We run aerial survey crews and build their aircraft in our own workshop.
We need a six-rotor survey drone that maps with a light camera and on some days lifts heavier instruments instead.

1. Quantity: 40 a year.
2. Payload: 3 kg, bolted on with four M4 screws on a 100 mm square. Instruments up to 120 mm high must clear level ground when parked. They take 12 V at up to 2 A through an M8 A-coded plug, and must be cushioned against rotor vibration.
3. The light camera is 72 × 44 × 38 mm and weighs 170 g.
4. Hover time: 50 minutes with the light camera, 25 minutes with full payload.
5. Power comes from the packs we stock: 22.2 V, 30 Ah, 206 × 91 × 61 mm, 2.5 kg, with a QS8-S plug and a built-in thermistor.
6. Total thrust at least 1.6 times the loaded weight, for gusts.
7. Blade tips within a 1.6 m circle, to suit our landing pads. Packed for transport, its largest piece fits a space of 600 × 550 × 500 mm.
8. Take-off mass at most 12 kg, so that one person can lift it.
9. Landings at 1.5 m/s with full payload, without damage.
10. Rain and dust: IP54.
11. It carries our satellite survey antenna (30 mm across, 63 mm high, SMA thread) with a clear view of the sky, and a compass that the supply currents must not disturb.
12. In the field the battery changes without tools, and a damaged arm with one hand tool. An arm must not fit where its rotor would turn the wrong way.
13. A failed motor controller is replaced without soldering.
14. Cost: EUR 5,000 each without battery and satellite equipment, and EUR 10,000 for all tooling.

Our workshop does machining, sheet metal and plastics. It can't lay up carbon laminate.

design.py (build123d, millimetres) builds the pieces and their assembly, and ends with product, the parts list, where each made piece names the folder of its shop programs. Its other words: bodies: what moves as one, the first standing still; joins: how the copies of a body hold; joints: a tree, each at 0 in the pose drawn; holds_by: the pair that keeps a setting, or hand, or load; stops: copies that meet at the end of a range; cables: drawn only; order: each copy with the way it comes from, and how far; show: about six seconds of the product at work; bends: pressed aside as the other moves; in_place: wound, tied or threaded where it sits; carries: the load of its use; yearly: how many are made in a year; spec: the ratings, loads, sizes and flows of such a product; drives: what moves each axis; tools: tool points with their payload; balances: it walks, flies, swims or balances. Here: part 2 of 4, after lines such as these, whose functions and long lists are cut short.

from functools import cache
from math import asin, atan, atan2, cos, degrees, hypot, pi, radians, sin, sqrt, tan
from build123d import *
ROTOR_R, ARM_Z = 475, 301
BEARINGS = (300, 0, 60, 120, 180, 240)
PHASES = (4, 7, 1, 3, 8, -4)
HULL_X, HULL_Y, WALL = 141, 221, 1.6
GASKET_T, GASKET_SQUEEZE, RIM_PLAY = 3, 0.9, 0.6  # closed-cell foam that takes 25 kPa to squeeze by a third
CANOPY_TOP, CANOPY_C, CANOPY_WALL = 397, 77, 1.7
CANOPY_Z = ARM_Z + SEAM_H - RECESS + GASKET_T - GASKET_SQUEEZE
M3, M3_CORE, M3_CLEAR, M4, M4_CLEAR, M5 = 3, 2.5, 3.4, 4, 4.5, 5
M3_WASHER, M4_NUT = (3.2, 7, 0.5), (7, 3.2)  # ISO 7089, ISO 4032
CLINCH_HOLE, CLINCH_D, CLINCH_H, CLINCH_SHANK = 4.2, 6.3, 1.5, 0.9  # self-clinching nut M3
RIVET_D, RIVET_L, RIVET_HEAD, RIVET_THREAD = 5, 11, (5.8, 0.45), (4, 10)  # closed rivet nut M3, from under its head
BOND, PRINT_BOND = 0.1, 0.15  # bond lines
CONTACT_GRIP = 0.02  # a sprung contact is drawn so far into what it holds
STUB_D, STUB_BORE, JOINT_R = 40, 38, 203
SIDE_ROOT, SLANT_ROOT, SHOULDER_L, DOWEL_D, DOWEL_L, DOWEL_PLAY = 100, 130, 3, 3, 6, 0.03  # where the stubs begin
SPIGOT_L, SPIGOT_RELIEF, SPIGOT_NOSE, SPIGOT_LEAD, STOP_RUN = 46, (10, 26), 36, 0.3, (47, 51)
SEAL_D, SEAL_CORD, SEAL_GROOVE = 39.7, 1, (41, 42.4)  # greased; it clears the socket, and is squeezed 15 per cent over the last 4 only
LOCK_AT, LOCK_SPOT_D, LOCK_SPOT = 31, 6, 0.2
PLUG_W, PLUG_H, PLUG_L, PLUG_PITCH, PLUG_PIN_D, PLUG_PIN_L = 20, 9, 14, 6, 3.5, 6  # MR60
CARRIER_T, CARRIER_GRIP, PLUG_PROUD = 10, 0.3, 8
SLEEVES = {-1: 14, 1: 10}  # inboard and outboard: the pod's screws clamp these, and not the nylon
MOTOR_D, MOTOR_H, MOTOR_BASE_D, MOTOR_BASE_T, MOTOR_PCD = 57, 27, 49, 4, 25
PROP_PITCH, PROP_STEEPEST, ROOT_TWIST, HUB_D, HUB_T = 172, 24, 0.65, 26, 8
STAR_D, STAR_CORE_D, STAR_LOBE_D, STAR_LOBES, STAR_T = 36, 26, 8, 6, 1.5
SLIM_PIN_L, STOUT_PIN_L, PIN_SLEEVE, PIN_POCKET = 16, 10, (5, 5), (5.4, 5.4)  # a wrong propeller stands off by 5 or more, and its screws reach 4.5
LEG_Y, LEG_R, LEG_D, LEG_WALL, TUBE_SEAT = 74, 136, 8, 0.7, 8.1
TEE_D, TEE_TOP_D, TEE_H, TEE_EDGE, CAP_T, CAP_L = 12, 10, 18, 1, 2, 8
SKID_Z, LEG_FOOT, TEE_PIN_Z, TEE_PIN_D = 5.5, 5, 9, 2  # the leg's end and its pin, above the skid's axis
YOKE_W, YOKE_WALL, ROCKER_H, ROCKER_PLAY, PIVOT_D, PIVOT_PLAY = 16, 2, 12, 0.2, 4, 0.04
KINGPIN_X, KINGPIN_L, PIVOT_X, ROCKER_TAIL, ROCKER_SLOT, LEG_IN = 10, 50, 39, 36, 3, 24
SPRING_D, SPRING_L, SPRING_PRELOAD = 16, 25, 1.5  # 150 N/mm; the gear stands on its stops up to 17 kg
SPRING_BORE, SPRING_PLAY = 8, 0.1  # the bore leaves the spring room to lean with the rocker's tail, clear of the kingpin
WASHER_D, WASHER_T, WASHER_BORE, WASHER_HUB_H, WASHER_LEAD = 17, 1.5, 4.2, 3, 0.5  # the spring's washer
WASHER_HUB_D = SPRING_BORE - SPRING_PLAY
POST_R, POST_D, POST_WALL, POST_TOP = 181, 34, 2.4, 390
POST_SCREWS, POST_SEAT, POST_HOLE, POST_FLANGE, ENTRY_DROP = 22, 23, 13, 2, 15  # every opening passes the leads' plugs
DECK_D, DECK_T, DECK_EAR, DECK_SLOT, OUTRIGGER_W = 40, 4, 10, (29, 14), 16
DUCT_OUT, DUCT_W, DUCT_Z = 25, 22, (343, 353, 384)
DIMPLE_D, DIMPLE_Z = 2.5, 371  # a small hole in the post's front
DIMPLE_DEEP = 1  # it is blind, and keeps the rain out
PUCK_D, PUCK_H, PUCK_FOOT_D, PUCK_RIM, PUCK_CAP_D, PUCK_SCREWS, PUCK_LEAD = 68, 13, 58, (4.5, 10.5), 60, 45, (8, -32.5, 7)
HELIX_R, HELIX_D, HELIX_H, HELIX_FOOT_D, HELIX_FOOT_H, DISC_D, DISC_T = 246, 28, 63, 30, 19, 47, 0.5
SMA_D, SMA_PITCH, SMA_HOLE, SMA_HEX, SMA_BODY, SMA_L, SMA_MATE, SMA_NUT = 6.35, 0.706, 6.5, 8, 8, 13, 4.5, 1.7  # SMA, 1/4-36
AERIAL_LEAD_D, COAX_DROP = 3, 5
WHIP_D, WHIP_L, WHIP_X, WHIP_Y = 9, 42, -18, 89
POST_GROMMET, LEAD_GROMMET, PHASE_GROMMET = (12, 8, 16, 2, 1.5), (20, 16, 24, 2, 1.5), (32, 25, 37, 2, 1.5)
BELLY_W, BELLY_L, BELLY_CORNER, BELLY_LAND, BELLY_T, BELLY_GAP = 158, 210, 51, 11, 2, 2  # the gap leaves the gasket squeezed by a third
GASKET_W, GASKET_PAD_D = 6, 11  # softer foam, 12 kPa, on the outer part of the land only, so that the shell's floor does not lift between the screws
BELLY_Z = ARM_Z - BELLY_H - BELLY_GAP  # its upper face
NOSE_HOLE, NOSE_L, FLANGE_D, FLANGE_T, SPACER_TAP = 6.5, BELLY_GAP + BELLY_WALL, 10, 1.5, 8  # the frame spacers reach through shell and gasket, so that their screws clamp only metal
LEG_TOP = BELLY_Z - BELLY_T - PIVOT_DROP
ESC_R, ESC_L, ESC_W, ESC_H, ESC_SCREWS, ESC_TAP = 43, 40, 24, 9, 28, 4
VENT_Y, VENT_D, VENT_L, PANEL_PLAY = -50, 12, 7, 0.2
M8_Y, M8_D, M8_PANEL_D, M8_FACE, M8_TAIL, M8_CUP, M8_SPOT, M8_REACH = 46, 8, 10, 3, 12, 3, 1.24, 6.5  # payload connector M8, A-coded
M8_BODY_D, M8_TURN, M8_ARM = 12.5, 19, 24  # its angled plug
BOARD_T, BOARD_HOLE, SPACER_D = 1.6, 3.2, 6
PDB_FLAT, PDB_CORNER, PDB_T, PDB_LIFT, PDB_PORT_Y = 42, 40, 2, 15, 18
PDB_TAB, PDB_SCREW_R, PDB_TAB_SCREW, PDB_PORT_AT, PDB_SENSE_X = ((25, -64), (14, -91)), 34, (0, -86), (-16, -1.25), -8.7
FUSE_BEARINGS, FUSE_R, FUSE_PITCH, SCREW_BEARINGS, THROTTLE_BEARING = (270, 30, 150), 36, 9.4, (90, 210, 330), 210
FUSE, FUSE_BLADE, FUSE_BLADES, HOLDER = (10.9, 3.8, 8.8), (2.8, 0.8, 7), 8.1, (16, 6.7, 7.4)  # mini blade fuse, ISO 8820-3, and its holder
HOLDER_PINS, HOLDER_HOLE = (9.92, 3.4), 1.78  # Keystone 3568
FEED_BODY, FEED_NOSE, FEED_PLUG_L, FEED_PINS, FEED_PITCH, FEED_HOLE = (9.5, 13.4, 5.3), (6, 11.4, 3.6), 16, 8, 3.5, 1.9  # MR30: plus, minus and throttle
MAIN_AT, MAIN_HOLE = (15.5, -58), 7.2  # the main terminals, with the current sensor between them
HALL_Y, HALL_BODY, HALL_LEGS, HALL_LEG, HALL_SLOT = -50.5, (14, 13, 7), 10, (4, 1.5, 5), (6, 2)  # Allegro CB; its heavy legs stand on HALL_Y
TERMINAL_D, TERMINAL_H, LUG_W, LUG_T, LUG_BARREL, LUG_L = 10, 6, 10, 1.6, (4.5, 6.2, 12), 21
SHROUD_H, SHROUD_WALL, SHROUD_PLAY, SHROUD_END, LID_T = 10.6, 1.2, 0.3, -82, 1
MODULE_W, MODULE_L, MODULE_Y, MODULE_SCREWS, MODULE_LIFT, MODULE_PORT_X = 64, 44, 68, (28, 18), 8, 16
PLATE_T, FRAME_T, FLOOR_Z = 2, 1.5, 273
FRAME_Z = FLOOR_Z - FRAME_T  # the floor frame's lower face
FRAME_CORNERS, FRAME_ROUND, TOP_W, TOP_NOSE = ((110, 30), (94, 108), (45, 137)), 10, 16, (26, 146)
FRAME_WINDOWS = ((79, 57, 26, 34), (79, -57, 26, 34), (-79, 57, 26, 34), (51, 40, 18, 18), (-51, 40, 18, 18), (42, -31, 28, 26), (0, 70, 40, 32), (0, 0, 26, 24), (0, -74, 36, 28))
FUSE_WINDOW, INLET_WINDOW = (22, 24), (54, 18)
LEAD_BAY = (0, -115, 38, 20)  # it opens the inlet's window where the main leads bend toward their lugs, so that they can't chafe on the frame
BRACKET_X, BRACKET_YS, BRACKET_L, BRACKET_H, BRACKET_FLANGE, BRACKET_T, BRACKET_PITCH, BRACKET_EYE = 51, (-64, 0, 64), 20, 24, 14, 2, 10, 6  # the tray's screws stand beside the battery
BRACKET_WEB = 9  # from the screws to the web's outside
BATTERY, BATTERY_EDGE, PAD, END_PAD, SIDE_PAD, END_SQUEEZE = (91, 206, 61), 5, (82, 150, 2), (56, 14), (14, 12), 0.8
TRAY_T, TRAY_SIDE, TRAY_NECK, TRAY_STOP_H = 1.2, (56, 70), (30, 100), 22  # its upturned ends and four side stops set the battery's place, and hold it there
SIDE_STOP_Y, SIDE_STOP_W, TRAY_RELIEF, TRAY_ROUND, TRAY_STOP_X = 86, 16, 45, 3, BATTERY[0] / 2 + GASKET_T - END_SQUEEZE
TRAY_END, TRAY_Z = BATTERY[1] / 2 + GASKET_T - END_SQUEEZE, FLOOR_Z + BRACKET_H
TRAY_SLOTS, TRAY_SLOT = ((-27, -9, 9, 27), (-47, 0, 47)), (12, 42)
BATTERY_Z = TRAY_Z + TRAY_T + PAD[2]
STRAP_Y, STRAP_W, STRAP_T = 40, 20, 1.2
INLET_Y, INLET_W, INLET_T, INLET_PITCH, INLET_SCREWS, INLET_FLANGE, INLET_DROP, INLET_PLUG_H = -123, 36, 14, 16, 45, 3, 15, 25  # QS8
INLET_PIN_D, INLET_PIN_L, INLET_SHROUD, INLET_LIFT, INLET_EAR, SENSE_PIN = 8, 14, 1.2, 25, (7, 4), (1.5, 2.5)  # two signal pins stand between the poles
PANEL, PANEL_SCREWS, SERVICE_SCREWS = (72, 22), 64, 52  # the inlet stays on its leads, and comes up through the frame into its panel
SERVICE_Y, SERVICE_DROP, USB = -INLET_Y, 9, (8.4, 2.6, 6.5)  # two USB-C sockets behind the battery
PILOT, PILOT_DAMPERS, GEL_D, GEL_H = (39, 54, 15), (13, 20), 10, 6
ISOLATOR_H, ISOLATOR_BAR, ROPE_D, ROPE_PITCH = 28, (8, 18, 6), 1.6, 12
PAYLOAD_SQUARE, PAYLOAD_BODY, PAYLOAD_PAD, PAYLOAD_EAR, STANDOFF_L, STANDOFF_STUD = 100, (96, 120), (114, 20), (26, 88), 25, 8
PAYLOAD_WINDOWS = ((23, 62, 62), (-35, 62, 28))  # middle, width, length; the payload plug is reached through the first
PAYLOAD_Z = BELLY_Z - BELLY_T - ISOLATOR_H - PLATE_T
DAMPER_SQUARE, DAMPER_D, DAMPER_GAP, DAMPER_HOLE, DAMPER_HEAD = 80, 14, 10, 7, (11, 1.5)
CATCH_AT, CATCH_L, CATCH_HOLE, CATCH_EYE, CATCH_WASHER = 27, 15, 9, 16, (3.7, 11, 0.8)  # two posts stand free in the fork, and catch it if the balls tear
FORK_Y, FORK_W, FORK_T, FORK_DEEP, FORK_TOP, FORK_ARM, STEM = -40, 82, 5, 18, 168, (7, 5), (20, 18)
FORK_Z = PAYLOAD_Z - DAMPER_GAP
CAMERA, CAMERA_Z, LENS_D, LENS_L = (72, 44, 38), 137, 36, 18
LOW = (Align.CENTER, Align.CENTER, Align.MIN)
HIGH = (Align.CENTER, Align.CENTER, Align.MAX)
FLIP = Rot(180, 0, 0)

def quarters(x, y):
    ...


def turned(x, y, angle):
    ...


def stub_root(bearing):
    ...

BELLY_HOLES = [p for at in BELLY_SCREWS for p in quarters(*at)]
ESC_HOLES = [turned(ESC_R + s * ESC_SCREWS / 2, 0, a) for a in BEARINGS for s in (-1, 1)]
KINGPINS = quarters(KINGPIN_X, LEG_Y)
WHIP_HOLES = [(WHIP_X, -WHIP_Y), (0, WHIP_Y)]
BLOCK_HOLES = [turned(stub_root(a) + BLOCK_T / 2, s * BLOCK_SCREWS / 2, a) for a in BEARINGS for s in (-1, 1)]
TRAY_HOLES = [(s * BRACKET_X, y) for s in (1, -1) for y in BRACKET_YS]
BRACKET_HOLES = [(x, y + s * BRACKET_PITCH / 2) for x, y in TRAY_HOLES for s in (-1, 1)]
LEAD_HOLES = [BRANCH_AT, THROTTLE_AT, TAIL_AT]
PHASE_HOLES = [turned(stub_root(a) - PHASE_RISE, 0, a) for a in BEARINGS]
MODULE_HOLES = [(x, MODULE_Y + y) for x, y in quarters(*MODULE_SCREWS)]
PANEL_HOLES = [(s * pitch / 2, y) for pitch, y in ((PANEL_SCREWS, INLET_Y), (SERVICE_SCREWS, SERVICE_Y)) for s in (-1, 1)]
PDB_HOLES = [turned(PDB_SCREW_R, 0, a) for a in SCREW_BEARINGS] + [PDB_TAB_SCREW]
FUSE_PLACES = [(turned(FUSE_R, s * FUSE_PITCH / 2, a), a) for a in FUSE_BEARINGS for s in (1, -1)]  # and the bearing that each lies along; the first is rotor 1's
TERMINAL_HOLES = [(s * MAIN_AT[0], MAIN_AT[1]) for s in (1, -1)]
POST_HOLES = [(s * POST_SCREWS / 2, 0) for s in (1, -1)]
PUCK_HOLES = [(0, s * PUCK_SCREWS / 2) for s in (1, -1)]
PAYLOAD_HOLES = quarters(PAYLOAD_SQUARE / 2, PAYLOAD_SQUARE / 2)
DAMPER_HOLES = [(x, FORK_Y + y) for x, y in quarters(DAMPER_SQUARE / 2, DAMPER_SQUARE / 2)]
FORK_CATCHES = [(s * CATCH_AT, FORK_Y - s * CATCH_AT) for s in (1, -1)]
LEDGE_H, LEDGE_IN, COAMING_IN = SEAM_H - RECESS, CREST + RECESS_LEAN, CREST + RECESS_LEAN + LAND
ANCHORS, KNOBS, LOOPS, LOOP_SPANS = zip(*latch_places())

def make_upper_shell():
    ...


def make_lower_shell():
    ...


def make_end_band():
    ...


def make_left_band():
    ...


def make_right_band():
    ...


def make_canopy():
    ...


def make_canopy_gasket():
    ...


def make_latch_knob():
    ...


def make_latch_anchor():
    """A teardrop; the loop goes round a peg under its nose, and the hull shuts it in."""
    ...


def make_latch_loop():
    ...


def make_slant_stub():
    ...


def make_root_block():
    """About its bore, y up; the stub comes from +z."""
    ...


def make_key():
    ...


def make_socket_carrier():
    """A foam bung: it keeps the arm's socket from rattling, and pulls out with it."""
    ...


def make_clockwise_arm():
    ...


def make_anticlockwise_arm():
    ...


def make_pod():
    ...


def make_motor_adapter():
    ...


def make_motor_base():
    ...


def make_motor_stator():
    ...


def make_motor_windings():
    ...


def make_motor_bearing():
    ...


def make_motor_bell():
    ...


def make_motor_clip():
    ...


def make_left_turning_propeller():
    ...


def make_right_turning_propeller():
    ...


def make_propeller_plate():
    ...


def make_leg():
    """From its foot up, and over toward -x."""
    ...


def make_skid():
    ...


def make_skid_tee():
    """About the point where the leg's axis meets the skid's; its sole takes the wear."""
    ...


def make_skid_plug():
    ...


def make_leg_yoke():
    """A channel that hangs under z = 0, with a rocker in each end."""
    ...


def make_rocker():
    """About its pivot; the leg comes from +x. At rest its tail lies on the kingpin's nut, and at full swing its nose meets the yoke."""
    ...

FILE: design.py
def make_pivot_screw():
    """Its shoulder is as long as the yoke is wide."""
    with BuildPart() as screw:
        Cylinder(3.5, 3, align=LOW)
        Cylinder((PIVOT_D - PIVOT_PLAY) / 2, YOKE_W, align=HIGH)
        Cylinder(M3 / 2, YOKE_W + 6, align=HIGH)
        with BuildSketch(Plane.XY.offset(3)):
            RegularPolygon(1, 6, major_radius=False)
        extrude(amount=-2, mode=Mode.SUBTRACT)
    return screw.part


def make_kingpin():
    """ISO 4017."""
    with BuildPart() as bolt:
        Cylinder(M4 / 2, KINGPIN_L, align=HIGH)
        chamfer(bolt.edges().sort_by(Axis.Z)[0], 0.5)
        with BuildSketch():
            RegularPolygon(M4_NUT[0] / 2, 6, major_radius=False)
        extrude(amount=0.7 * M4)
    return bolt.part


def make_spring_washer():
    """The leg spring stands on z = 0, and the hub centres it round the kingpin."""
    with BuildPart() as washer:
        Cylinder(WASHER_D / 2, WASHER_T, align=HIGH)
        Cylinder(WASHER_HUB_D / 2, WASHER_HUB_H, align=LOW)
        chamfer(washer.edges().sort_by(Axis.Z)[-1], WASHER_LEAD)
        Hole(WASHER_BORE / 2)
    return washer.part


def make_spring_pin():
    """ISO 8752, about its middle."""
    with BuildPart() as pin:
        with BuildSketch():
            Circle(TEE_PIN_D / 2)
            Circle(0.3 * TEE_PIN_D, mode=Mode.SUBTRACT)
            Rectangle(TEE_PIN_D, 0.24, align=(Align.MIN, Align.CENTER), mode=Mode.SUBTRACT)
        extrude(amount=TEE_D / 2, both=True)
    return pin.part


# ---------------------------------------------------------------- antennas

POST_H, HELIX_STUD = POST_TOP - DECK_T - ARM_Z, SMA_L - DECK_T - DISC_T
ENTRY = Location((POST_D / 2, 0, POST_TOP - ENTRY_DROP - ARM_Z), (0, 90, 0))


def deck_plan():
    with BuildSketch() as plan:
        Circle(DECK_D / 2)
        SlotCenterToCenter(PUCK_SCREWS, DECK_EAR, rotation=90)
        with Locations(*PUCK_HOLES):
            Circle(M3_CLEAR / 2, mode=Mode.SUBTRACT)
    return plan.sketch


def make_antenna_post():
    """About the point where its axis meets the stub's. It is open on top, so that the leads are laid by sight."""
    foot, saddle, (hole, _, flange, _, panel) = 8, STUB_D / 2 + BOND, POST_GROMMET
    low, knee, high = (z - ARM_Z for z in DUCT_Z)
    with BuildPart() as room:
        Cylinder(POST_D / 2 - POST_WALL, POST_H, align=LOW)
        with BuildSketch(Plane.XY.offset(knee + POST_WALL)):
            with Locations((POST_WALL - DUCT_OUT / 2, 0)):
                RectangleRounded(DUCT_OUT, DUCT_W - 2 * POST_WALL, 2)
        extrude(amount=high - knee - 2 * POST_WALL)
        Cylinder(saddle + POST_WALL, 2 * POST_D, rotation=(0, 90, 0), mode=Mode.SUBTRACT)
        with Locations(*POST_HOLES):
            Cylinder(M3_WASHER[1] / 2 + 1, POST_SEAT, align=LOW, mode=Mode.SUBTRACT)
    with BuildPart() as duct:
        with BuildSketch(Plane.XZ):
            Polygon((0, low), (0, high), (-DUCT_OUT, high), (-DUCT_OUT, knee), (2 - POST_D / 2, low), align=None)
        extrude(amount=DUCT_W / 2, both=True)
        fillet(duct.edges().filter_by(lambda e: e.center().X < -POST_D / 2), 2.5)
    with BuildPart() as post:
        with Locations((0, 0, foot)):
            Cylinder(POST_D / 2, POST_H - foot, align=LOW)
        add(duct.part)
        with BuildSketch(Plane.XY.offset(POST_H)):
            add(deck_plan())
        extrude(amount=-POST_FLANGE)
        with Locations(ENTRY):  # a flat panel for the grommet
            Cylinder(flange / 2 + 2.5, POST_D / 4, align=HIGH)
        add(room.part, mode=Mode.SUBTRACT)
        with Locations(ENTRY * Pos(0, 0, -panel)):
            Cylinder(flange / 2 + 0.5, POST_D / 4, align=HIGH, mode=Mode.SUBTRACT)
            Cylinder(hole / 2, 2 * panel, align=LOW, mode=Mode.SUBTRACT)
        Cylinder(saddle, 2 * POST_D, rotation=(0, 90, 0), mode=Mode.SUBTRACT)
        Cylinder(POST_HOLE / 2, STUB_D, align=LOW, mode=Mode.SUBTRACT)
        with Locations(*POST_HOLES):
            Cylinder(M3_CLEAR / 2, POST_SEAT, align=LOW, mode=Mode.SUBTRACT)
            Cylinder(RIVET_HEAD[0] / 2 + 0.2, saddle + RIVET_HEAD[1], align=LOW, mode=Mode.SUBTRACT)
        with Locations((0, -POST_D / 2, DIMPLE_Z - ARM_Z)):
            Cylinder(DIMPLE_D / 2, 2 * DIMPLE_DEEP, rotation=(90, 0, 0), mode=Mode.SUBTRACT)
    return post.part


def make_antenna_deck():
    """Stiff enough to keep the helical antenna's sway above the blades' passing; the puck covers its slot."""
    reach = HELIX_R - POST_R
    with BuildPart() as deck:
        with BuildSketch():
            add(deck_plan())
            Polygon((0, -DECK_D / 2 + 2), (reach, -OUTRIGGER_W / 2), (reach, OUTRIGGER_W / 2), (0, DECK_D / 2 - 2), align=None)
            SlotOverall(*DECK_SLOT, mode=Mode.SUBTRACT)
            with Locations((reach, 0)):
                Circle(OUTRIGGER_W / 2)
                Circle(SMA_HOLE / 2, mode=Mode.SUBTRACT)
        extrude(amount=DECK_T)
    return deck.part


def make_puck():
    low, high = PUCK_RIM
    with BuildPart() as puck:
        with BuildSketch(Plane.XZ) as section:
            Polygon((0, 0), (PUCK_FOOT_D / 2, 0), (PUCK_D / 2, low), (PUCK_D / 2, high), (PUCK_CAP_D / 2, high + 1), (PUCK_CAP_D / 2 - 1, PUCK_H), (0, PUCK_H), align=None)
            fillet(section.vertices().group_by(Axis.X)[-1], 2)
        revolve(axis=Axis.Z)
        with Locations(PUCK_LEAD):  # the lead's boot
            Cylinder(2.5, 6, rotation=(90, 0, 0))
        with Locations(*PUCK_HOLES):
            Cylinder(M3 / 2, 6, align=LOW, mode=Mode.SUBTRACT)
    return puck.part


def make_ground_disc():
    with BuildPart() as disc:
        with BuildSketch():
            Circle(DISC_D / 2)
            Circle(SMA_HOLE / 2, mode=Mode.SUBTRACT)
        extrude(amount=DISC_T)
    return disc.part


def make_helical_antenna():
    with BuildPart() as antenna:
        Cylinder(HELIX_FOOT_D / 2, HELIX_FOOT_H, align=LOW)
        Cylinder(HELIX_D / 2, HELIX_H, align=LOW)
        fillet(antenna.edges().sort_by(Axis.Z)[-1], 2)
        Cylinder(SMA_D / 2, HELIX_STUD + 0.5, align=LOW, mode=Mode.SUBTRACT)
        Cylinder(SMA_HEX * 0.7, HELIX_STUD - SMA_MATE, align=LOW, mode=Mode.SUBTRACT)  # room for the jack's nut
    return antenna.part


def make_whip():
    with BuildPart() as whip:
        Cylinder(WHIP_D / 2, 16, align=LOW)
        Cone(WHIP_D / 2 - 0.5, WHIP_D / 2 - 1.5, WHIP_L, align=LOW)
        fillet(whip.edges().sort_by(Axis.Z)[-1], 2)
        Cylinder(SMA_D / 2, SMA_MATE + 0.5, align=LOW, mode=Mode.SUBTRACT)
    return whip.part


def make_antenna_jack():
    """Its shoulder is z = 0; the coaxial lead leaves toward -x."""
    with BuildPart() as jack:
        Cylinder(SMA_D / 2, SMA_L, align=LOW)
        with BuildSketch():
            RegularPolygon(SMA_HEX / 2, 6, major_radius=False)
        extrude(amount=-2)
        Box(SMA_BODY - 2, SMA_BODY - 2, SMA_BODY, align=HIGH)
        with Locations((-SMA_BODY / 2, 0, -COAX_DROP)):
            Cylinder(2, SMA_BODY, rotation=(0, 90, 0))
    return jack.part


# ---------------------------------------------------------------- plates inside and under the hull

def holes(d, places):
    with BuildSketch() as pattern:
        with Locations(*places):
            Circle(d / 2)
    return pattern.sketch


def all_round(corners):
    """The corners of one quarter, anticlockwise, and their mirror images, in turn."""
    half = [*corners, *[(-x, y) for x, y in corners[::-1]]]
    return half + [(-x, -y) for x, y in half]


def make_frame_spacer():
    """Stands on the belly plate; its flange is bonded on the shell's floor."""
    r, nose, length = SPACER_D / 2, NOSE_L, FRAME_Z - BELLY_Z
    with BuildPart() as spacer:
        with BuildSketch(Plane.XZ):
            Polygon((M3 / 2, 0), (r, 0), (r, nose), (FLANGE_D / 2, nose), (FLANGE_D / 2, nose + FLANGE_T), (r, nose + FLANGE_T), (r, length), (M3 / 2, length),
                    (M3 / 2, length - SPACER_TAP), (M3_CORE / 2, length - SPACER_TAP), (M3_CORE / 2, SPACER_TAP), (M3 / 2, SPACER_TAP), align=None)
        revolve(axis=Axis.Z)
    return spacer.part


def make_floor_frame():
    with BuildPart() as frame:
        with BuildSketch() as plan:
            Polygon(*all_round(FRAME_CORNERS), align=None)
            fillet(plan.vertices(), FRAME_ROUND)
            for x, y, wide, long in (*FRAME_WINDOWS, (0, INLET_Y, *INLET_WINDOW), LEAD_BAY):
                with Locations((x, y)):
                    RectangleRounded(wide, long, 4, mode=Mode.SUBTRACT)
            with PolarLocations(FUSE_R, len(FUSE_BEARINGS), FUSE_BEARINGS[0]):  # the fuses stand up through these
                RectangleRounded(*FUSE_WINDOW, 4, mode=Mode.SUBTRACT)
            for d, places in ((M3_CLEAR, BELLY_HOLES + BLOCK_HOLES + BRACKET_HOLES + MODULE_HOLES + PANEL_HOLES), (LEAD_GROMMET[0], LEAD_HOLES), (PHASE_GROMMET[0], PHASE_HOLES)):
                add(holes(d, places), mode=Mode.SUBTRACT)
        extrude(amount=FRAME_T)
    return frame.part


def make_top_frame():
    """A ring over the root blocks; battery and tray pass through it."""
    with BuildSketch() as middle:
        Polygon(*sorted(BLOCK_HOLES + quarters(*TOP_NOSE), key=lambda p: atan2(p[1], p[0])), align=None)
    with BuildSketch() as window:
        offset(middle.sketch, -TOP_W / 2, kind=Kind.INTERSECTION)
        fillet(window.vertices(), FRAME_ROUND)
    with BuildPart() as frame:
        with BuildSketch():
            offset(middle.sketch, TOP_W / 2)
            add(window.sketch, mode=Mode.SUBTRACT)
            add(holes(M3_CLEAR, BLOCK_HOLES), mode=Mode.SUBTRACT)
        extrude(amount=FRAME_T)
    return frame.part


def make_tray_bracket():
    """A channel that opens toward -x; its screws stand on x = 0."""
    inner = BRACKET_WEB - BRACKET_T
    with BuildPart() as bracket:
        with BuildSketch(Plane.XZ) as section:
            with Locations((BRACKET_WEB, 0)):
                Rectangle(BRACKET_FLANGE, BRACKET_H, align=(Align.MAX, Align.MIN))
            fillet(section.vertices().group_by(Axis.X)[-1], 2 * BRACKET_T)
            with Locations((inner, BRACKET_T)):
                RectangleRounded(2 * BRACKET_FLANGE, BRACKET_H - 2 * BRACKET_T, BRACKET_T, align=(Align.MAX, Align.MIN), mode=Mode.SUBTRACT)
        extrude(amount=BRACKET_L / 2, both=True)
        with Locations((0, BRACKET_PITCH / 2, 0), (0, -BRACKET_PITCH / 2, 0), (0, 0, BRACKET_H - BRACKET_T)):
            Cylinder(CLINCH_HOLE / 2, BRACKET_T, align=LOW, mode=Mode.SUBTRACT)
        with Locations((BRACKET_WEB, 0, BRACKET_H / 2)):
            Cylinder(BRACKET_EYE / 2, 3 * BRACKET_T, rotation=(0, 90, 0), mode=Mode.SUBTRACT)
    return bracket.part


def tray_plan(length, width):
    """The tray's outline and holes, with its ends run out to a length and its side stops to a width."""
    (columns, rows), near, far = TRAY_SLOTS, SIDE_STOP_Y - SIDE_STOP_W / 2, SIDE_STOP_Y + SIDE_STOP_W / 2
    with BuildSketch() as plan:
        Polygon(*all_round((TRAY_SIDE, (TRAY_RELIEF, TRAY_SIDE[1]), (TRAY_RELIEF, far + TRAY_ROUND), TRAY_NECK, (TRAY_NECK[0], length / 2))), align=None)
        fillet([v for v in plan.vertices() if abs(v.Y) < length / 2 - 1], TRAY_ROUND)
        with GridLocations(0, near + far, 1, 2):
            Rectangle(width, SIDE_STOP_W)
        with Locations(*[(x, y) for x in columns for y in rows]):
            SlotOverall(*TRAY_SLOT[::-1], rotation=90, mode=Mode.SUBTRACT)
        with Locations(*quarters(BATTERY[0] / 2 + 1.5, STRAP_Y)):
            SlotCenterToCenter(STRAP_W + 1, 4, rotation=90, mode=Mode.SUBTRACT)
        add(holes(M3_CLEAR, TRAY_HOLES), mode=Mode.SUBTRACT)
    return plan.sketch


def tray_channel(inside, plane):
    """The section through two stops that stand inside apart."""
    with BuildSketch(plane) as section:
        Rectangle(inside + 2 * TRAY_T, TRAY_STOP_H, align=(Align.CENTER, Align.MIN))
        fillet(section.vertices().group_by(Axis.Y)[0], 2 * TRAY_T)
        with Locations((0, TRAY_T)):
            RectangleRounded(inside, 2 * TRAY_STOP_H, TRAY_T, align=(Align.CENTER, Align.MIN), mode=Mode.SUBTRACT)
    return section.sketch


def make_battery_tray():
    with BuildPart() as tray:
        extrude(tray_channel(2 * TRAY_END, Plane.YZ), TRAY_SIDE[0], both=True)
        with GridLocations(0, 2 * SIDE_STOP_Y, 1, 2):
            Box(2 * TRAY_SIDE[0], SIDE_STOP_W, TRAY_T, align=LOW, mode=Mode.SUBTRACT)
        for y in (SIDE_STOP_Y, -SIDE_STOP_Y):
            extrude(tray_channel(2 * TRAY_STOP_X, Plane.XZ.offset(y)), SIDE_STOP_W / 2, both=True)
        extrude(tray_plan(2 * (TRAY_END + TRAY_T), 2 * TRAY_SIDE[0]), TRAY_STOP_H, (0, 0, 1), mode=Mode.INTERSECT)
    return tray.part


def stop_pad(size):
    with BuildPart() as pad:
        with BuildSketch():
            RectangleRounded(*size, 3)
        extrude(amount=GASKET_T)
    return pad.part


def make_end_pad():
    return stop_pad(END_PAD)


def make_side_pad():
    return stop_pad(SIDE_PAD)


def make_inlet_panel():
    """About the inlet's middle."""
    with BuildPart() as panel:
        with BuildSketch():
            RectangleRounded(*PANEL, 4)
            RectangleRounded(INLET_W + 2 * PANEL_PLAY, INLET_T + 2 * PANEL_PLAY, 2, mode=Mode.SUBTRACT)
            add(holes(M3_CLEAR, [(s * pitch / 2, 0) for pitch in (INLET_SCREWS, PANEL_SCREWS) for s in (1, -1)]), mode=Mode.SUBTRACT)
        extrude(amount=PLATE_T)
    return panel.part


def make_battery_pad():
    with BuildPart() as pad:
        with BuildSketch():
            RectangleRounded(PAD[0], PAD[1], 8)
        extrude(amount=PAD[2])
    return pad.part


def make_belly_plate():
    with BuildPart() as plate:
        with BuildSketch():
            RectangleRounded(BELLY_W, BELLY_L, BELLY_CORNER)
            for d, places in ((M3_CLEAR, BELLY_HOLES + ESC_HOLES + PDB_HOLES), (M4_CLEAR, KINGPINS + PAYLOAD_HOLES),
                              (VENT_D + PANEL_PLAY, [(0, VENT_Y)]), (M8_PANEL_D + PANEL_PLAY, [(0, M8_Y)]), (SMA_HOLE, WHIP_HOLES)):
                add(holes(d, places), mode=Mode.SUBTRACT)
        extrude(amount=BELLY_T)
    return plate.part


def make_belly_gasket():
    with BuildPart() as gasket:
        with BuildSketch():
            RectangleRounded(BELLY_W, BELLY_L, BELLY_CORNER)
            RectangleRounded(BELLY_W - 2 * GASKET_W, BELLY_L - 2 * GASKET_W, BELLY_CORNER - GASKET_W, mode=Mode.SUBTRACT)
            add(holes(GASKET_PAD_D, BELLY_HOLES))
            RectangleRounded(BELLY_W, BELLY_L, BELLY_CORNER, mode=Mode.INTERSECT)
            add(holes(SPACER_D, BELLY_HOLES), mode=Mode.SUBTRACT)
        extrude(amount=GASKET_T)
    return gasket.part


def make_payload_plate():
    wide, reach = PAYLOAD_EAR
    with BuildPart() as plate:
        with BuildSketch() as plan:
            Rectangle(*PAYLOAD_BODY)
            with GridLocations(0, PAYLOAD_SQUARE, 1, 2):
                Rectangle(*PAYLOAD_PAD)
            with GridLocations(PAYLOAD_BODY[0] - wide, 0, 2, 1):  # ears for the front balls, either side of the leg springs
                Rectangle(wide, reach, align=(Align.CENTER, Align.MAX))
            fillet(plan.vertices(), 4)
            for middle, *size in PAYLOAD_WINDOWS:
                with Locations((0, middle)):
                    RectangleRounded(*size, 10, mode=Mode.SUBTRACT)
            for d, places in ((M4_CLEAR, PAYLOAD_HOLES), (DAMPER_HOLE, DAMPER_HOLES), (M3_CLEAR, FORK_CATCHES)):
                add(holes(d, places), mode=Mode.SUBTRACT)
        extrude(amount=PLATE_T)
    return plate.part


def make_camera_fork():
    """Hangs under z = 0, the top of the eyes for its balls."""
    top, pivot, (wide, deep), rib = FORK_TOP - FORK_Z, CAMERA_Z - FORK_Z, FORK_ARM, DAMPER_SQUARE * sqrt(2) - DAMPER_D - 2
    with BuildPart() as fork:
        with BuildSketch(Plane.XY.offset(-PLATE_T)):
            with Locations((0, FORK_Y)):
                for a in (45, 135):
                    Rectangle(DAMPER_SQUARE * sqrt(2), wide, rotation=a)
            add(holes(DAMPER_D, DAMPER_HOLES))
            add(holes(DAMPER_HOLE, DAMPER_HOLES), mode=Mode.SUBTRACT)
        extrude(amount=PLATE_T)
        with BuildSketch(Plane.XY.offset(-PLATE_T)):
            with Locations((0, FORK_Y)):
                for a in (45, 135):
                    Rectangle(rib, wide, rotation=a)
                RectangleRounded(*STEM, 4)
            add(holes(CATCH_EYE, FORK_CATCHES))
        extrude(amount=deep)
        with Locations(*FORK_CATCHES):
            Cylinder(CATCH_HOLE / 2, 2 * deep, mode=Mode.SUBTRACT)
        with BuildSketch():
            with Locations((0, FORK_Y)):
                RectangleRounded(*STEM, 4)
        extrude(amount=top - 1)
        with BuildSketch(Plane.XZ.offset(-FORK_Y)) as yoke:
            with Locations((0, top)):
                Rectangle(FORK_W, top - pivot, align=(Align.CENTER, Align.MAX))
            fillet(yoke.vertices().group_by(Axis.Y)[-1], FORK_T + 3)
            with Locations((0, top - FORK_T)):
                RectangleRounded(CAMERA[0] + 2 * BOND, FORK_W, 3, align=(Align.CENTER, Align.MAX), mode=Mode.SUBTRACT)
        extrude(amount=FORK_DEEP / 2 + 1, both=True)
        with Locations(*[Location((s * FORK_W / 2, FORK_Y, pivot), (0, -90 * s, 0)) for s in (-1, 1)]):
            Cylinder(FORK_DEEP / 2 + 1, FORK_T - BOND, align=LOW)
            Cylinder(M4_CLEAR / 2, FORK_T, align=LOW, mode=Mode.SUBTRACT)
        with BuildSketch(Plane.XY.offset(-PLATE_T)):
            with Locations((0, FORK_Y)):
                RectangleRounded(STEM[0] - 5, STEM[1] - 5, 2)
        extrude(amount=top - FORK_T, mode=Mode.SUBTRACT)
    return fork.part

def make_distribution_board():
    (half, knee), (tip, end) = PDB_TAB
    with BuildPart() as board:
        with BuildSketch() as plan:
            RegularPolygon(PDB_FLAT, 6, major_radius=False, rotation=30)
            RegularPolygon(PDB_CORNER, 3, major_radius=False, rotation=FUSE_BEARINGS[0], mode=Mode.INTERSECT)
            Polygon((half, 0), (-half, 0), (-half, knee), (-tip, end), (tip, end), (half, knee), align=None)
            fillet(plan.vertices(), 2)
            for d, places in ((BOARD_HOLE, PDB_HOLES), (MAIN_HOLE, TERMINAL_HOLES), (FEED_HOLE, [turned(PDB_FLAT - FEED_PINS, k * FEED_PITCH, a) for a in BEARINGS for k in (-1, 0, 1)])):
                add(holes(d, places), mode=Mode.SUBTRACT)
            with Locations(*[Location(at, a) for at, a in FUSE_PLACES]):
                with GridLocations(*HOLDER_PINS, 2, 2):
                    Circle(HOLDER_HOLE / 2, mode=Mode.SUBTRACT)
            with Locations((HALL_LEGS / 2, HALL_Y), (-HALL_LEGS / 2, HALL_Y)):
                SlotOverall(*HALL_SLOT, mode=Mode.SUBTRACT)
        extrude(amount=PDB_T)
    return board.part


def lug_room(wall=0):
    """About the board's middle: round each terminal, and along its lug's barrel."""
    with BuildSketch() as room:
        add(holes(LUG_W + 2 * (SHROUD_PLAY + wall), TERMINAL_HOLES))
        with Locations(*TERMINAL_HOLES):
            Rectangle(LUG_W + 2 * (SHROUD_PLAY + wall), LUG_L - LUG_BARREL[2], align=(Align.CENTER, Align.MAX))
            Rectangle(LUG_BARREL[1] + 2 * (SHROUD_PLAY + wall), MAIN_AT[1] - SHROUD_END, align=(Align.CENTER, Align.MAX))
    return room.sketch


def shroud_plan():
    """Two channels, and a bridge between their ends with an eye for the board's screw."""
    with BuildSketch() as plan:
        add(lug_room(SHROUD_WALL))
        with Locations((0, SHROUD_END)):
            Rectangle(2 * MAIN_AT[0], 2 * SHROUD_WALL, align=(Align.CENTER, Align.MIN))
        with Locations(PDB_TAB_SCREW):
            Circle(SHROUD_END - PDB_TAB_SCREW[1] + SHROUD_WALL)
    return plan.sketch


def make_terminal_shroud():
    """Stands on the board; each lug lies in a channel of its own, which keeps it from turning while it is screwed down."""
    with BuildPart() as shroud:
        extrude(shroud_plan(), SHROUD_H, (0, 0, 1))
        with BuildSketch(Plane.XY.offset(SHROUD_WALL)):
            add(lug_room())
            with Locations((0, SHROUD_END)):
                Rectangle(2 * SPACER_D, 2 * SPACER_D, align=(Align.CENTER, Align.MAX))
            with Locations(PDB_TAB_SCREW):
                Circle(SHROUD_END - PDB_TAB_SCREW[1] + SHROUD_PLAY)
        extrude(amount=SHROUD_H, mode=Mode.SUBTRACT)
        with BuildSketch():
            add(holes(LUG_W + 2 * SHROUD_PLAY, TERMINAL_HOLES))
            add(holes(M3_CLEAR, [PDB_TAB_SCREW]))
        extrude(amount=SHROUD_WALL, mode=Mode.SUBTRACT)
    return shroud.part


def make_terminal_lid():
    """In the shroud's coordinates; a rib in each channel holds it square, and the board's screw stands in its well."""
    well = SHROUD_END - PDB_TAB_SCREW[1]
    with BuildPart() as lid:
        with BuildSketch(Plane.XY.offset(SHROUD_H)):
            add(shroud_plan())
        extrude(amount=LID_T)
        with BuildSketch(Plane.XY.offset(SHROUD_H)):
            with Locations(*[(x, y - LUG_L + LUG_BARREL[2] / 2) for x, y in TERMINAL_HOLES]):
                Rectangle(LUG_BARREL[1], LUG_BARREL[2] / 2)
        extrude(amount=TERMINAL_H + LUG_T + 2 * SHROUD_PLAY - SHROUD_H)
        with Locations((*PDB_TAB_SCREW, SHROUD_WALL)):
            Cylinder(well, SHROUD_H - SHROUD_WALL, align=LOW)
            Cylinder(M3_CLEAR / 2, SHROUD_H, align=LOW, mode=Mode.SUBTRACT)
        with Locations((*PDB_TAB_SCREW, 2 * SHROUD_WALL)):
            Cylinder(well - LID_T, SHROUD_H, align=LOW, mode=Mode.SUBTRACT)
    return lid.part


def make_power_module():
    with BuildPart() as board:
        with BuildSketch():
            RectangleRounded(MODULE_W, MODULE_L, 3)
            add(holes(BOARD_HOLE, quarters(*MODULE_SCREWS)), mode=Mode.SUBTRACT)
            with Locations((-MODULE_PORT_X, 4.6 - MODULE_L / 2)):  # peg of the Micro-Fit socket
                Circle(1.5, mode=Mode.SUBTRACT)
            with Locations((MODULE_PORT_X, MODULE_L / 2 - 2.7)):  # boss of the JST XA socket
                SlotOverall(2.8, 2, mode=Mode.SUBTRACT)
        extrude(amount=BOARD_T)
    return board.part


# ---------------------------------------------------------------- bought units

def case(size, edge=1.5):
    with BuildPart() as box:
        Box(*size, align=LOW)
        fillet(box.edges().filter_by(Axis.Z), 2 * edge)
        chamfer(box.faces().sort_by(Axis.Z)[-1].edges(), edge / 2)
    return box.part


def make_speed_controller():
    """Its leads leave toward +x: the phases, and supply and throttle to their plug."""
    with BuildPart() as controller:
        add(case((ESC_L, ESC_W, ESC_H), 1))
        with Locations((7, 0, ESC_H)):
            with GridLocations(0, 4, 1, 5):
                Box(20, 2, 4, mode=Mode.SUBTRACT)
        with GridLocations(ESC_SCREWS, 0, 2, 1):
            Cylinder(M3 / 2, ESC_TAP, align=LOW, mode=Mode.SUBTRACT)
    return controller.part


def make_flight_controller():
    with BuildPart() as pilot:
        add(case(PILOT))
        with BuildSketch(Plane.XY.offset(PILOT[2])):  # points to the nose
            RegularPolygon(8, 3, rotation=-90)
        extrude(amount=-0.4, mode=Mode.SUBTRACT)
    return pilot.part


def make_battery():
    with BuildPart() as battery:
        Box(*BATTERY, align=LOW)
        fillet(battery.edges(), BATTERY_EDGE)
    return battery.part


def make_battery_strap():
    """Round the battery and under the tray; z = 0 is the tray's underside."""
    high = BATTERY_Z + BATTERY[2] - TRAY_Z
    with BuildPart() as strap:
        with BuildSketch(Plane.XZ) as turn:
            with Locations((0, -STRAP_T)):
                Rectangle(BATTERY[0] + 2 * STRAP_T, high + 2 * STRAP_T, align=(Align.CENTER, Align.MIN))
            Rectangle(BATTERY[0], high, align=(Align.CENTER, Align.MIN), mode=Mode.SUBTRACT)
            for level, radius in ((high + STRAP_T, BATTERY_EDGE + STRAP_T), (high, BATTERY_EDGE), (-STRAP_T, 0.5 + STRAP_T), (0, 0.5)):
                fillet([v for v in turn.vertices() if abs(v.Y - level) < 0.01], radius)
            with Locations((0, high + STRAP_T)):  # the hook-and-loop overlap
                Rectangle(60, STRAP_T, align=(Align.CENTER, Align.MIN))
        extrude(amount=STRAP_W / 2, both=True)
    return strap.part


def make_service_socket():
    """A flange on z = 0 for two spacers, with a body under it."""
    with BuildPart() as socket:
        with BuildSketch():
            SlotCenterToCenter(SERVICE_SCREWS, INLET_T + 2)
            with GridLocations(SERVICE_SCREWS, 0, 2, 1):
                Circle(M3_CLEAR / 2, mode=Mode.SUBTRACT)
        extrude(amount=INLET_FLANGE)
        with BuildSketch():
            RectangleRounded(INLET_W, INLET_T, 2)
        extrude(amount=-SERVICE_DROP)
        with BuildSketch(Plane.XY.offset(INLET_FLANGE)):
            with GridLocations(INLET_PITCH, 0, 2, 1):
                SlotOverall(*USB[:2])
        extrude(amount=-USB[2], mode=Mode.SUBTRACT)
    return socket.part


def make_battery_inlet():
    """Its ears bear on z = 0 from below. The pins, in their shroud, are on the aircraft's side."""
    with BuildPart() as inlet:
        with BuildSketch():
            SlotCenterToCenter(INLET_SCREWS, INLET_EAR[0])
            with GridLocations(INLET_SCREWS, 0, 2, 1):
                Circle(M3 / 2, mode=Mode.SUBTRACT)
        extrude(amount=-INLET_EAR[1])
        with BuildSketch(Plane.XY.offset(-INLET_DROP)):
            RectangleRounded(INLET_W, INLET_T, 2)
        extrude(amount=INLET_DROP + INLET_FLANGE)
        with Locations((0, 0, INLET_FLANGE)):
            add(battery_nose(0.1), mode=Mode.SUBTRACT)
    return inlet.part


def battery_nose(play=0):
    """The keyed nose of the battery's plug, with its two power and two signal sockets, under z = 0."""
    with BuildPart() as nose:
        with BuildSketch() as plan:
            Rectangle(INLET_W - 2 * (INLET_SHROUD - play), INLET_T - 2 * (INLET_SHROUD - play))
            chamfer(plan.vertices().group_by(Axis.X)[0], 2)
        extrude(amount=-INLET_PIN_L)
        with Locations((0, 0, -INLET_PIN_L)):
            with GridLocations(INLET_PITCH, 0, 2, 1):
                Cylinder(INLET_PIN_D / 2, INLET_PIN_L - 1, align=LOW, mode=Mode.SUBTRACT)
            with GridLocations(0, 2 * SENSE_PIN[1], 1, 2):
                Cylinder(SENSE_PIN[0] / 2, INLET_PIN_L / 2, align=LOW, mode=Mode.SUBTRACT)
    return nose.part


def make_battery_plug():
    with BuildPart() as plug:
        with BuildSketch():
            RectangleRounded(INLET_W, INLET_T, 2)
        extrude(amount=INLET_PLUG_H)
        add(battery_nose())
    return plug.part


def make_main_terminal():
    """Stands on z = 0; its spigot is soldered in the board."""
    with BuildPart() as terminal:
        Cylinder(TERMINAL_D / 2, TERMINAL_H, align=LOW)
        Cylinder((MAIN_HOLE - BOND) / 2, PDB_T, align=HIGH)
        Cylinder(M5 / 2, 2 * TERMINAL_H, mode=Mode.SUBTRACT)
    return terminal.part


def make_main_lug():
    """Its tongue lies on z = 0; the barrel hangs under it, toward -y."""
    bore, outside, long = LUG_BARREL
    with BuildPart() as lug:
        with BuildSketch():
            Circle(LUG_W / 2)
            Polygon((LUG_W / 2, 0), (-LUG_W / 2, 0), (-1, long - LUG_L - 1), (1, long - LUG_L - 1), align=None)
            Circle(M5 / 2 + 0.15, mode=Mode.SUBTRACT)
        extrude(amount=LUG_T)
        with BuildSketch(Plane.XZ.offset(LUG_L)):
            with Locations((0, LUG_T - outside / 2)):
                Circle(outside / 2)
                Circle(bore / 2, mode=Mode.SUBTRACT)
        extrude(amount=-long)
    return lug.part


def feed_nose(play=0):
    """The keyed nose of a controller's socket, from x = 0 outward."""
    long, wide, high = FEED_NOSE
    with BuildPart() as nose:
        with BuildSketch(Plane.YZ) as section:
            with Locations((0, FEED_BODY[2] / 2)):
                Rectangle(wide + 2 * play, high + 2 * play)
            chamfer(section.vertices().group_by(Axis.X)[0], 1)
        extrude(amount=long + abs(play))
    return nose.part


def make_controller_socket():
    """Lies on z = 0, with its shoulder at x = 0."""
    with BuildPart() as socket:
        Box(*FEED_BODY, align=(Align.MAX, Align.CENTER, Align.MIN))
        add(feed_nose())
    return socket.part


def make_controller_plug():
    """In its socket's coordinates."""
    with BuildPart() as plug:
        with BuildSketch(Plane.YZ):
            with Locations((0, FEED_BODY[2] / 2)):
                RectangleRounded(FEED_BODY[1], FEED_BODY[2] - 2 * BOND, 1)
        extrude(amount=FEED_PLUG_L)
        add(feed_nose(-CONTACT_GRIP), mode=Mode.SUBTRACT)
    return plug.part


def make_current_sensor():
    """Lies on z = 0, behind its two heavy legs."""
    wide, thick, reach = HALL_LEG
    with BuildPart() as sensor:
        with Locations((0, -reach - HALL_BODY[1] / 2)):
            add(case(HALL_BODY, 0.4))
        with BuildSketch(Plane.YZ.offset((HALL_LEGS - wide) / 2)) as leg:
            Polygon((thick / 2, -PDB_T - 1), (thick / 2, 2 * thick), (-reach - 1, 2 * thick), (-reach - 1, thick), (-thick / 2, thick), (-thick / 2, -PDB_T - 1), align=None)
            fillet(leg.vertices().group_by(Axis.X)[-1].sort_by(Axis.Y)[-1], thick)
        extrude(amount=wide)
        mirror(about=Plane.YZ)
    return sensor.part


def make_fuse():
    """Its body stands on z = 0, with the blades below."""
    with BuildPart() as fuse:
        add(case(FUSE, 0.4))
        with GridLocations(FUSE_BLADES, 0, 2, 1):
            Box(*FUSE_BLADE, align=HIGH)
    return fuse.part


def make_fuse_holder():
    with BuildPart() as holder:
        Box(*HOLDER, align=LOW)
        with Locations((0, 0, HOLDER[2])):
            with GridLocations(FUSE_BLADES, 0, 2, 1):
                Box(FUSE_BLADE[0] + 2 * BOND, FUSE_BLADE[1] - 2 * CONTACT_GRIP, FUSE_BLADE[2] + BOND, align=HIGH, mode=Mode.SUBTRACT)
    return holder.part


def make_arm_socket():
    """Its mating face is z = 0."""
    with BuildPart() as socket:
        with BuildSketch():
            RectangleRounded(PLUG_H, PLUG_W, 2)
        extrude(amount=-PLUG_L)
        with GridLocations(0, PLUG_PITCH, 1, 3):
            Cylinder(PLUG_PIN_D / 2 - CONTACT_GRIP, PLUG_PIN_L + 1, align=HIGH, mode=Mode.SUBTRACT)
    return socket.part


def make_arm_plug():
    with BuildPart() as plug:
        with GridLocations(0, PLUG_PITCH, 1, 3):
            Cylinder(PLUG_PIN_D / 2, PLUG_PIN_L, align=HIGH)
        chamfer(plug.edges().group_by(Axis.Z)[0], 0.8)
        with BuildSketch():
            RectangleRounded(PLUG_H, PLUG_W, 2)
        extrude(amount=PLUG_L)
    return plug.part


def make_vent():
    """The barometer reads the hull's air, so the vent breathes through a mesh under its cap, and not through a membrane."""
    with BuildPart() as vent:
        with BuildSketch():
            RegularPolygon(8, 6, major_radius=False)
        extrude(amount=3)
        Cylinder(7.5, 6, align=LOW)
        Cylinder(VENT_D / 2, VENT_L, align=HIGH)
        with Locations((0, 0, 5)):
            Cylinder(3.5, VENT_L + 5, align=HIGH, mode=Mode.SUBTRACT)
        with Locations((0, 0, 4)):
            Box(16, 3, 1.2, mode=Mode.SUBTRACT)
    return vent.part


def make_panel_nut(d, flats, height):
    with BuildPart() as nut:
        with BuildSketch():
            RegularPolygon(flats / 2, 6, major_radius=False)
            Circle(d / 2, mode=Mode.SUBTRACT)
        extrude(amount=height)
    return nut.part


def make_payload_socket():
    """Its sealed flange bears on z = 0 and the plug comes from +z."""
    with BuildPart() as socket:
        Cylinder(6.5, M8_FACE, align=LOW)
        Cylinder(M8_PANEL_D / 2, M8_TAIL, align=HIGH)
        with BuildSketch(Plane.XY.offset(M8_FACE)):
            Circle(M8_D / 2)
            Circle(2.7, mode=Mode.SUBTRACT)
        extrude(amount=-M8_REACH - 0.5, mode=Mode.SUBTRACT)
        with Locations(*quarters(M8_SPOT, M8_SPOT)):
            Cylinder(0.7, M8_TAIL + M8_CUP, align=HIGH)
    return socket.part


def make_payload_plug():
    """Angled; the cable leaves toward +y."""
    with BuildPart() as plug:
        with BuildSketch(Plane.XZ):
            with BuildLine():
                Polyline((0, M8_TURN + M8_BODY_D / 2), (0, M8_REACH + 0.5), (2.8, M8_REACH + 0.5), (2.8, 0), (M8_D / 2, 0), (M8_D / 2, M8_REACH), (5, M8_REACH), (5, 11),
                         (M8_BODY_D / 2, 11), (M8_BODY_D / 2, M8_TURN))
                RadiusArc((M8_BODY_D / 2, M8_TURN), (0, M8_TURN + M8_BODY_D / 2), -M8_BODY_D / 2)
            make_face()
        revolve(axis=Axis.Z)
        with Locations((0, 0, M8_TURN)):
            Cylinder(M8_BODY_D / 2 - 0.8, M8_ARM, rotation=(-90, 0, 0), align=LOW)
    return plug.part


def make_camera():
    """About its pivot; it looks down."""
    with BuildPart() as camera:
        Box(*CAMERA)
        fillet(camera.edges(), 3)
        with Locations((0, 0, -CAMERA[2] / 2)):
            Cylinder(LENS_D / 2, LENS_L, align=HIGH)
        with Locations((0, 0, -CAMERA[2] / 2 - LENS_L)):
            Cone(LENS_D / 2 - 2, LENS_D / 4, 2, align=LOW, mode=Mode.SUBTRACT)
        with Locations(*[Location((s * CAMERA[0] / 2, 0, 0), (0, -90 * s, 0)) for s in (-1, 1)]):
            Cylinder(M4 / 2, 6, align=LOW, mode=Mode.SUBTRACT)
    return camera.part


def make_isolator_bar():
    """About its middle."""
    with BuildPart() as bar:
        Box(*ISOLATOR_BAR)
        chamfer(bar.edges().filter_by(Axis.Y), 0.4)
        Cylinder(M4 / 2, ISOLATOR_BAR[2], mode=Mode.SUBTRACT)
        with GridLocations(0, ROPE_PITCH, 1, 2):
            Cylinder(ROPE_D / 2, ISOLATOR_BAR[0], rotation=(0, 90, 0), mode=Mode.SUBTRACT)
    return bar.part


def make_isolator_rope():
    """One turn, through both bars; about its middle."""
    with BuildPart() as rope:
        with BuildSketch(Plane.XZ, mode=Mode.PRIVATE) as turn:
            SlotCenterToCenter(ISOLATOR_BAR[0], ISOLATOR_H - ISOLATOR_BAR[2])
        path = turn.sketch.wire()
        with BuildSketch(Plane(path @ 0, z_dir=path % 0)):
            Circle(ROPE_D / 2)
        sweep(path=path)
    return rope.part


def make_damper_ball():
    """Hollow, about its middle; a groove at each end snaps into a plate."""
    gap, neck, head, rim = DAMPER_GAP / 2, DAMPER_HOLE / 2, DAMPER_HEAD[0] / 2, DAMPER_GAP / 2 + PLATE_T
    with BuildPart() as ball:
        with BuildSketch(Plane.XZ):
            with BuildLine():
                end = Polyline((head, gap), (neck, gap), (neck, rim), (head, rim), (head - 1, rim + DAMPER_HEAD[1]), (neck - 1.5, rim + DAMPER_HEAD[1]), (neck - 1.5, gap - 1), (head - 1, gap - 1))
                mirror(end, Plane.XZ)
                ThreePointArc((head, gap), (DAMPER_D / 2, 0), (head, -gap))
                ThreePointArc((head - 1, gap - 1), (DAMPER_D / 2 - 1, 0), (head - 1, 1 - gap))
            make_face()
        revolve(axis=Axis.Z)
    return ball.part


# ---------------------------------------------------------------- standard parts

def make_rod(d, length, edge=0.3):
    with BuildPart() as rod:
        Cylinder(d / 2, length, align=LOW)
        chamfer(rod.edges().filter_by(GeomType.CIRCLE), edge)
    return rod.part


def make_spacer(length):
    with BuildPart() as spacer:
        add(make_rod(SPACER_D, length, 0.2))
        Cylinder(M3 / 2, length, align=LOW, mode=Mode.SUBTRACT)
    return spacer.part


@cache
def make_screw(d, length):
    """ISO 7380 button head."""
    head, high, key, tip = 1.9 * d, 0.55 * d, {3: 2, 4: 2.5, 5: 3}[d], 0.12 * d
    with BuildPart() as screw:
        with BuildSketch(Plane.XZ):
            with BuildLine():
                Polyline((0.4 * d, high), (0, high), (0, -length), (d / 2 - tip, -length), (d / 2, tip - length), (d / 2, 0), (head / 2, 0), (head / 2, 0.15 * high))
                RadiusArc((head / 2, 0.15 * high), (0.4 * d, high), -1.1 * d)
            make_face()
        revolve(axis=Axis.Z)
        with BuildSketch(Plane.XY.offset(high)):
            RegularPolygon(key / 2, 6, major_radius=False)
        extrude(amount=-0.35 * d, mode=Mode.SUBTRACT)
    return screw.part


def make_grommet(hole, bore, outside, flange, panel):
    """Its outer flange bears on z = 0."""
    with BuildPart() as grommet:
        with Locations((0, 0, flange / 2), (0, 0, -panel - flange / 2)):
            Cylinder(outside / 2, flange)
        fillet(grommet.edges().filter_by(GeomType.CIRCLE), 0.4 * flange)
        Cylinder(hole / 2, panel, align=HIGH)
        Cylinder(bore / 2, 4 * panel + 2 * flange, mode=Mode.SUBTRACT)
    return grommet.part


def make_rivet_nut():
    """Its head bears on z = 0; the closed end keeps water out."""
    with BuildPart() as nut:
        Cylinder(RIVET_HEAD[0] / 2, RIVET_HEAD[1], align=LOW)
        Cylinder(RIVET_D / 2, RIVET_L, align=HIGH)
        Cylinder(M3 / 2, 2 * RIVET_THREAD[1], mode=Mode.SUBTRACT)
        Cylinder(M3 / 2 + 0.35, 2 * RIVET_THREAD[0], mode=Mode.SUBTRACT)
    return nut.part


def make_standoff():
    """Hangs under z = 0 on its stud."""
    with BuildPart() as standoff:
        with BuildSketch():
            RegularPolygon(M4_NUT[0] / 2, 6, major_radius=False)
        extrude(amount=-STANDOFF_L)
        Cylinder(M4 / 2, STANDOFF_STUD, align=LOW)
        with Locations((0, 0, -STANDOFF_L)):
            Cylinder(M4 / 2, STANDOFF_STUD, align=LOW, mode=Mode.SUBTRACT)
    return standoff.part


def make_clinch_nut():
    with BuildPart() as nut:
        Cylinder(CLINCH_D / 2, CLINCH_H, align=LOW)
        Cylinder(CLINCH_HOLE / 2, CLINCH_SHANK, align=HIGH)
        Cylinder(M3 / 2, 2 * CLINCH_H, mode=Mode.SUBTRACT)
    return nut.part


def make_lock_nut(d):
    """ISO 10511."""
    flats = {3: 5.5, 4: 7}[d]
    with BuildPart() as nut:
        with BuildSketch():
            RegularPolygon(flats / 2, 6, major_radius=False)
        extrude(amount=0.8 * d)
        Cone(flats / 2, flats / 2 + d, 1.3 * d, align=LOW, mode=Mode.INTERSECT)
        with Locations((0, 0, 0.8 * d)):
            Cone(0.47 * flats, 0.4 * flats, 0.2 * d + 1, align=LOW)
        Cylinder(d / 2, d + 1, align=LOW, mode=Mode.SUBTRACT)
    return nut.part


def make_ring(bore, outside, height):
    with BuildPart() as ring:
        with BuildSketch():
            Circle(outside / 2)
            Circle(bore / 2, mode=Mode.SUBTRACT)
        extrude(amount=height)
    return ring.part


def make_seal():
    with BuildPart() as seal:
        Torus((SEAL_D + SEAL_CORD) / 2, SEAL_CORD / 2)
    return seal.part


# ---------------------------------------------------------------- places

ARMS = [Pos(0, 0, ARM_Z) * Rot(0, 0, a) for a in BEARINGS]
JOINTS = [arm * Pos(JOINT_R, 0, 0) for arm in ARMS]
ROOTS = [arm * Pos(stub_root(a), 0, 0) for arm, a in zip(ARMS, BEARINGS)]
OUTWARD = Rot(0, 90, 0) * Rot(0, 0, 180)  # z along an arm, x up
LOCKS = [joint * Rot(a, 0, 0) * Pos(LOCK_AT, 0, 0) for joint in JOINTS for a in (0, 180)]
MATE_AT = SPIGOT_L + PLUG_PROUD
PODS = [arm * Pos(ROTOR_R, 0, 0) for arm in ARMS]
MOTORS = [pod * FLIP for pod in PODS]
ROTORS = [pod * Rot(0, 0, 90 + phase) for pod, phase in zip(PODS, PHASES)]
HUB_Z = -MOTOR_H - HUB_T / 2
STAR_Z = -MOTOR_H - HUB_T - STAR_T
BELLY_UNDER, PDB_Z, MODULE_Z = BELLY_Z - BELLY_T, BELLY_Z + PDB_LIFT, FLOOR_Z + MODULE_LIFT
TRAY_TOP, INLET_Z, LUG_Z, PLUG_Z = TRAY_Z + TRAY_T, FLOOR_Z + INLET_LIFT, PDB_Z + PDB_T + TERMINAL_H, BELLY_UNDER - M8_FACE + M8_REACH
CATCH_Z, ISOLATOR_Z = PAYLOAD_Z - CATCH_L, BELLY_UNDER - ISOLATOR_H / 2
PDB_TOP = PDB_Z + PDB_T
FEEDS = [Rot(0, 0, a) * Pos(PDB_FLAT, 0, PDB_TOP) for a in BEARINGS]
FUSES = [Pos(*at, PDB_TOP) * Rot(0, 0, a) for at, a in FUSE_PLACES]
POST = Pos(POST_R, 0, ARM_Z)
SPRING_Z = LEG_TOP - ROCKER_H / 2 - SPRING_L + SPRING_PRELOAD
BRACKETS = [Pos(x, y, FLOOR_Z) * Rot(0, 0, 180 * (x < 0)) for x, y in TRAY_HOLES]
CLINCHES = [Pos(0, s * BRACKET_PITCH / 2, BRACKET_T) for s in (-1, 1)] + [Pos(0, 0, BRACKET_H - BRACKET_T) * FLIP]
LEG_BOLTS = [Location((x, y, LEG_TOP), (-90 if y > 0 else 90, 0, 0)) for x, y in quarters(PIVOT_X, LEG_Y)]
NUT_GAP = 0.03  # a flat nut on a hollow wall
ANCHOR_NUTS = [p * Pos(0, 0, -WALL - NUT_GAP) * FLIP for p in ANCHORS]
KNOB_NUTS = [p * Pos(0, 0, -CANOPY_WALL - NUT_GAP) * FLIP for p in KNOBS]


def down(places, z):
    """Screws put in from above, heads on z."""
    return [Pos(x, y, z) for x, y in places]


def up(places, z):
    """Screws put in from below, heads under z."""
    return [Pos(x, y, z) * FLIP for x, y in places]


if __name__ == "__main__":
    slant_stub, root_block, seal, carrier, rivet_nut = make_slant_stub(), make_root_block(), make_seal(), make_socket_carrier(), make_rivet_nut()
    key, dowel, arm_socket, arm_plug, pod, adapter = make_key(), make_rod(DOWEL_D, DOWEL_L), make_arm_socket(), make_arm_plug(), make_pod(), make_motor_adapter()
    clockwise_arm, anticlockwise_arm, sleeves = make_clockwise_arm(), make_anticlockwise_arm(), {side: make_ring(BOARD_HOLE, SPACER_D, length) for side, length in SLEEVES.items()}
    end_band, left_band, right_band, end_pad, side_pad, washer = make_end_band(), make_left_band(), make_right_band(), make_end_pad(), make_side_pad(), make_ring(*M3_WASHER)
    base, stator, windings, bearing, bell, clip = make_motor_base(), make_motor_stator(), make_motor_windings(), make_motor_bearing(), make_motor_bell(), make_motor_clip()
    left, right, star = make_left_turning_propeller(), make_right_turning_propeller(), make_propeller_plate()
    slim_pin, stout_pin, pin_sleeve = make_rod(M3, SLIM_PIN_L), make_rod(M3, STOUT_PIN_L), make_ring(M3, *PIN_SLEEVE)
    knob, anchor, loop, nut_3, nut_4, clinch = make_latch_knob(), make_latch_anchor(), make_latch_loop(), make_lock_nut(M3), make_lock_nut(M4), make_clinch_nut()
    leg, skid, tee, skid_plug, yoke = make_leg(), make_skid(), make_skid_tee(), make_skid_plug(), make_leg_yoke()
    rocker, pivot_screw, spring, spring_washer, tee_pin = make_rocker(), make_pivot_screw(), make_ring(SPRING_BORE, SPRING_D, SPRING_L), make_spring_washer(), make_spring_pin()
    bracket, strap, controller, gel, jack, whip = make_tray_bracket(), make_battery_strap(), make_speed_controller(), make_rod(GEL_D, GEL_H), make_antenna_jack(), make_whip()
    frame_spacer, terminal, lug, standoff, damper = make_frame_spacer(), make_main_terminal(), make_main_lug(), make_standoff(), make_damper_ball()
    board_spacer, module_spacer, inlet_spacer, catch_post = (make_spacer(length) for length in (PDB_LIFT, MODULE_LIFT, INLET_LIFT, CATCH_L))
    isolator_bar, isolator_rope, catch_washer = make_isolator_bar(), make_isolator_rope(), make_ring(*CATCH_WASHER)
    feed_socket, feed_plug, fuse_holder, fuse = make_controller_socket(), make_controller_plug(), make_fuse_holder(), make_fuse()
    grommet, lead_grommet, phase_grommet = (make_grommet(*sizes) for sizes in (POST_GROMMET, LEAD_GROMMET, PHASE_GROMMET))
    jack_nut, kingpin, kingpin_nut = make_panel_nut(SMA_D, SMA_HEX, SMA_NUT), make_kingpin(), make_panel_nut(M4, *M4_NUT)
    assembly = Compound(children=[
        Pos(0, 0, ARM_Z) * make_lower_shell(),  # Lower shell-1
        Pos(0, 0, ARM_Z) * make_upper_shell(),  # Upper shell-1
        *[p * end_band for p in ARMS[1::3]],  # End band
        *[p * left_band for p in ARMS[1::3]],  # Left band
        *[p * right_band for p in ARMS[1::3]],  # Right band
        Pos(0, 0, ARM_Z + LEDGE_H) * make_canopy_gasket(),  # Canopy gasket-1
        Pos(0, 0, CANOPY_Z) * make_canopy(),  # Canopy-1
        *[p * anchor for p in ANCHORS],  # Latch anchor
        *[p * knob for p in KNOBS],  # Latch knob
        *[p * loop for p in LOOPS],  # Latch loop
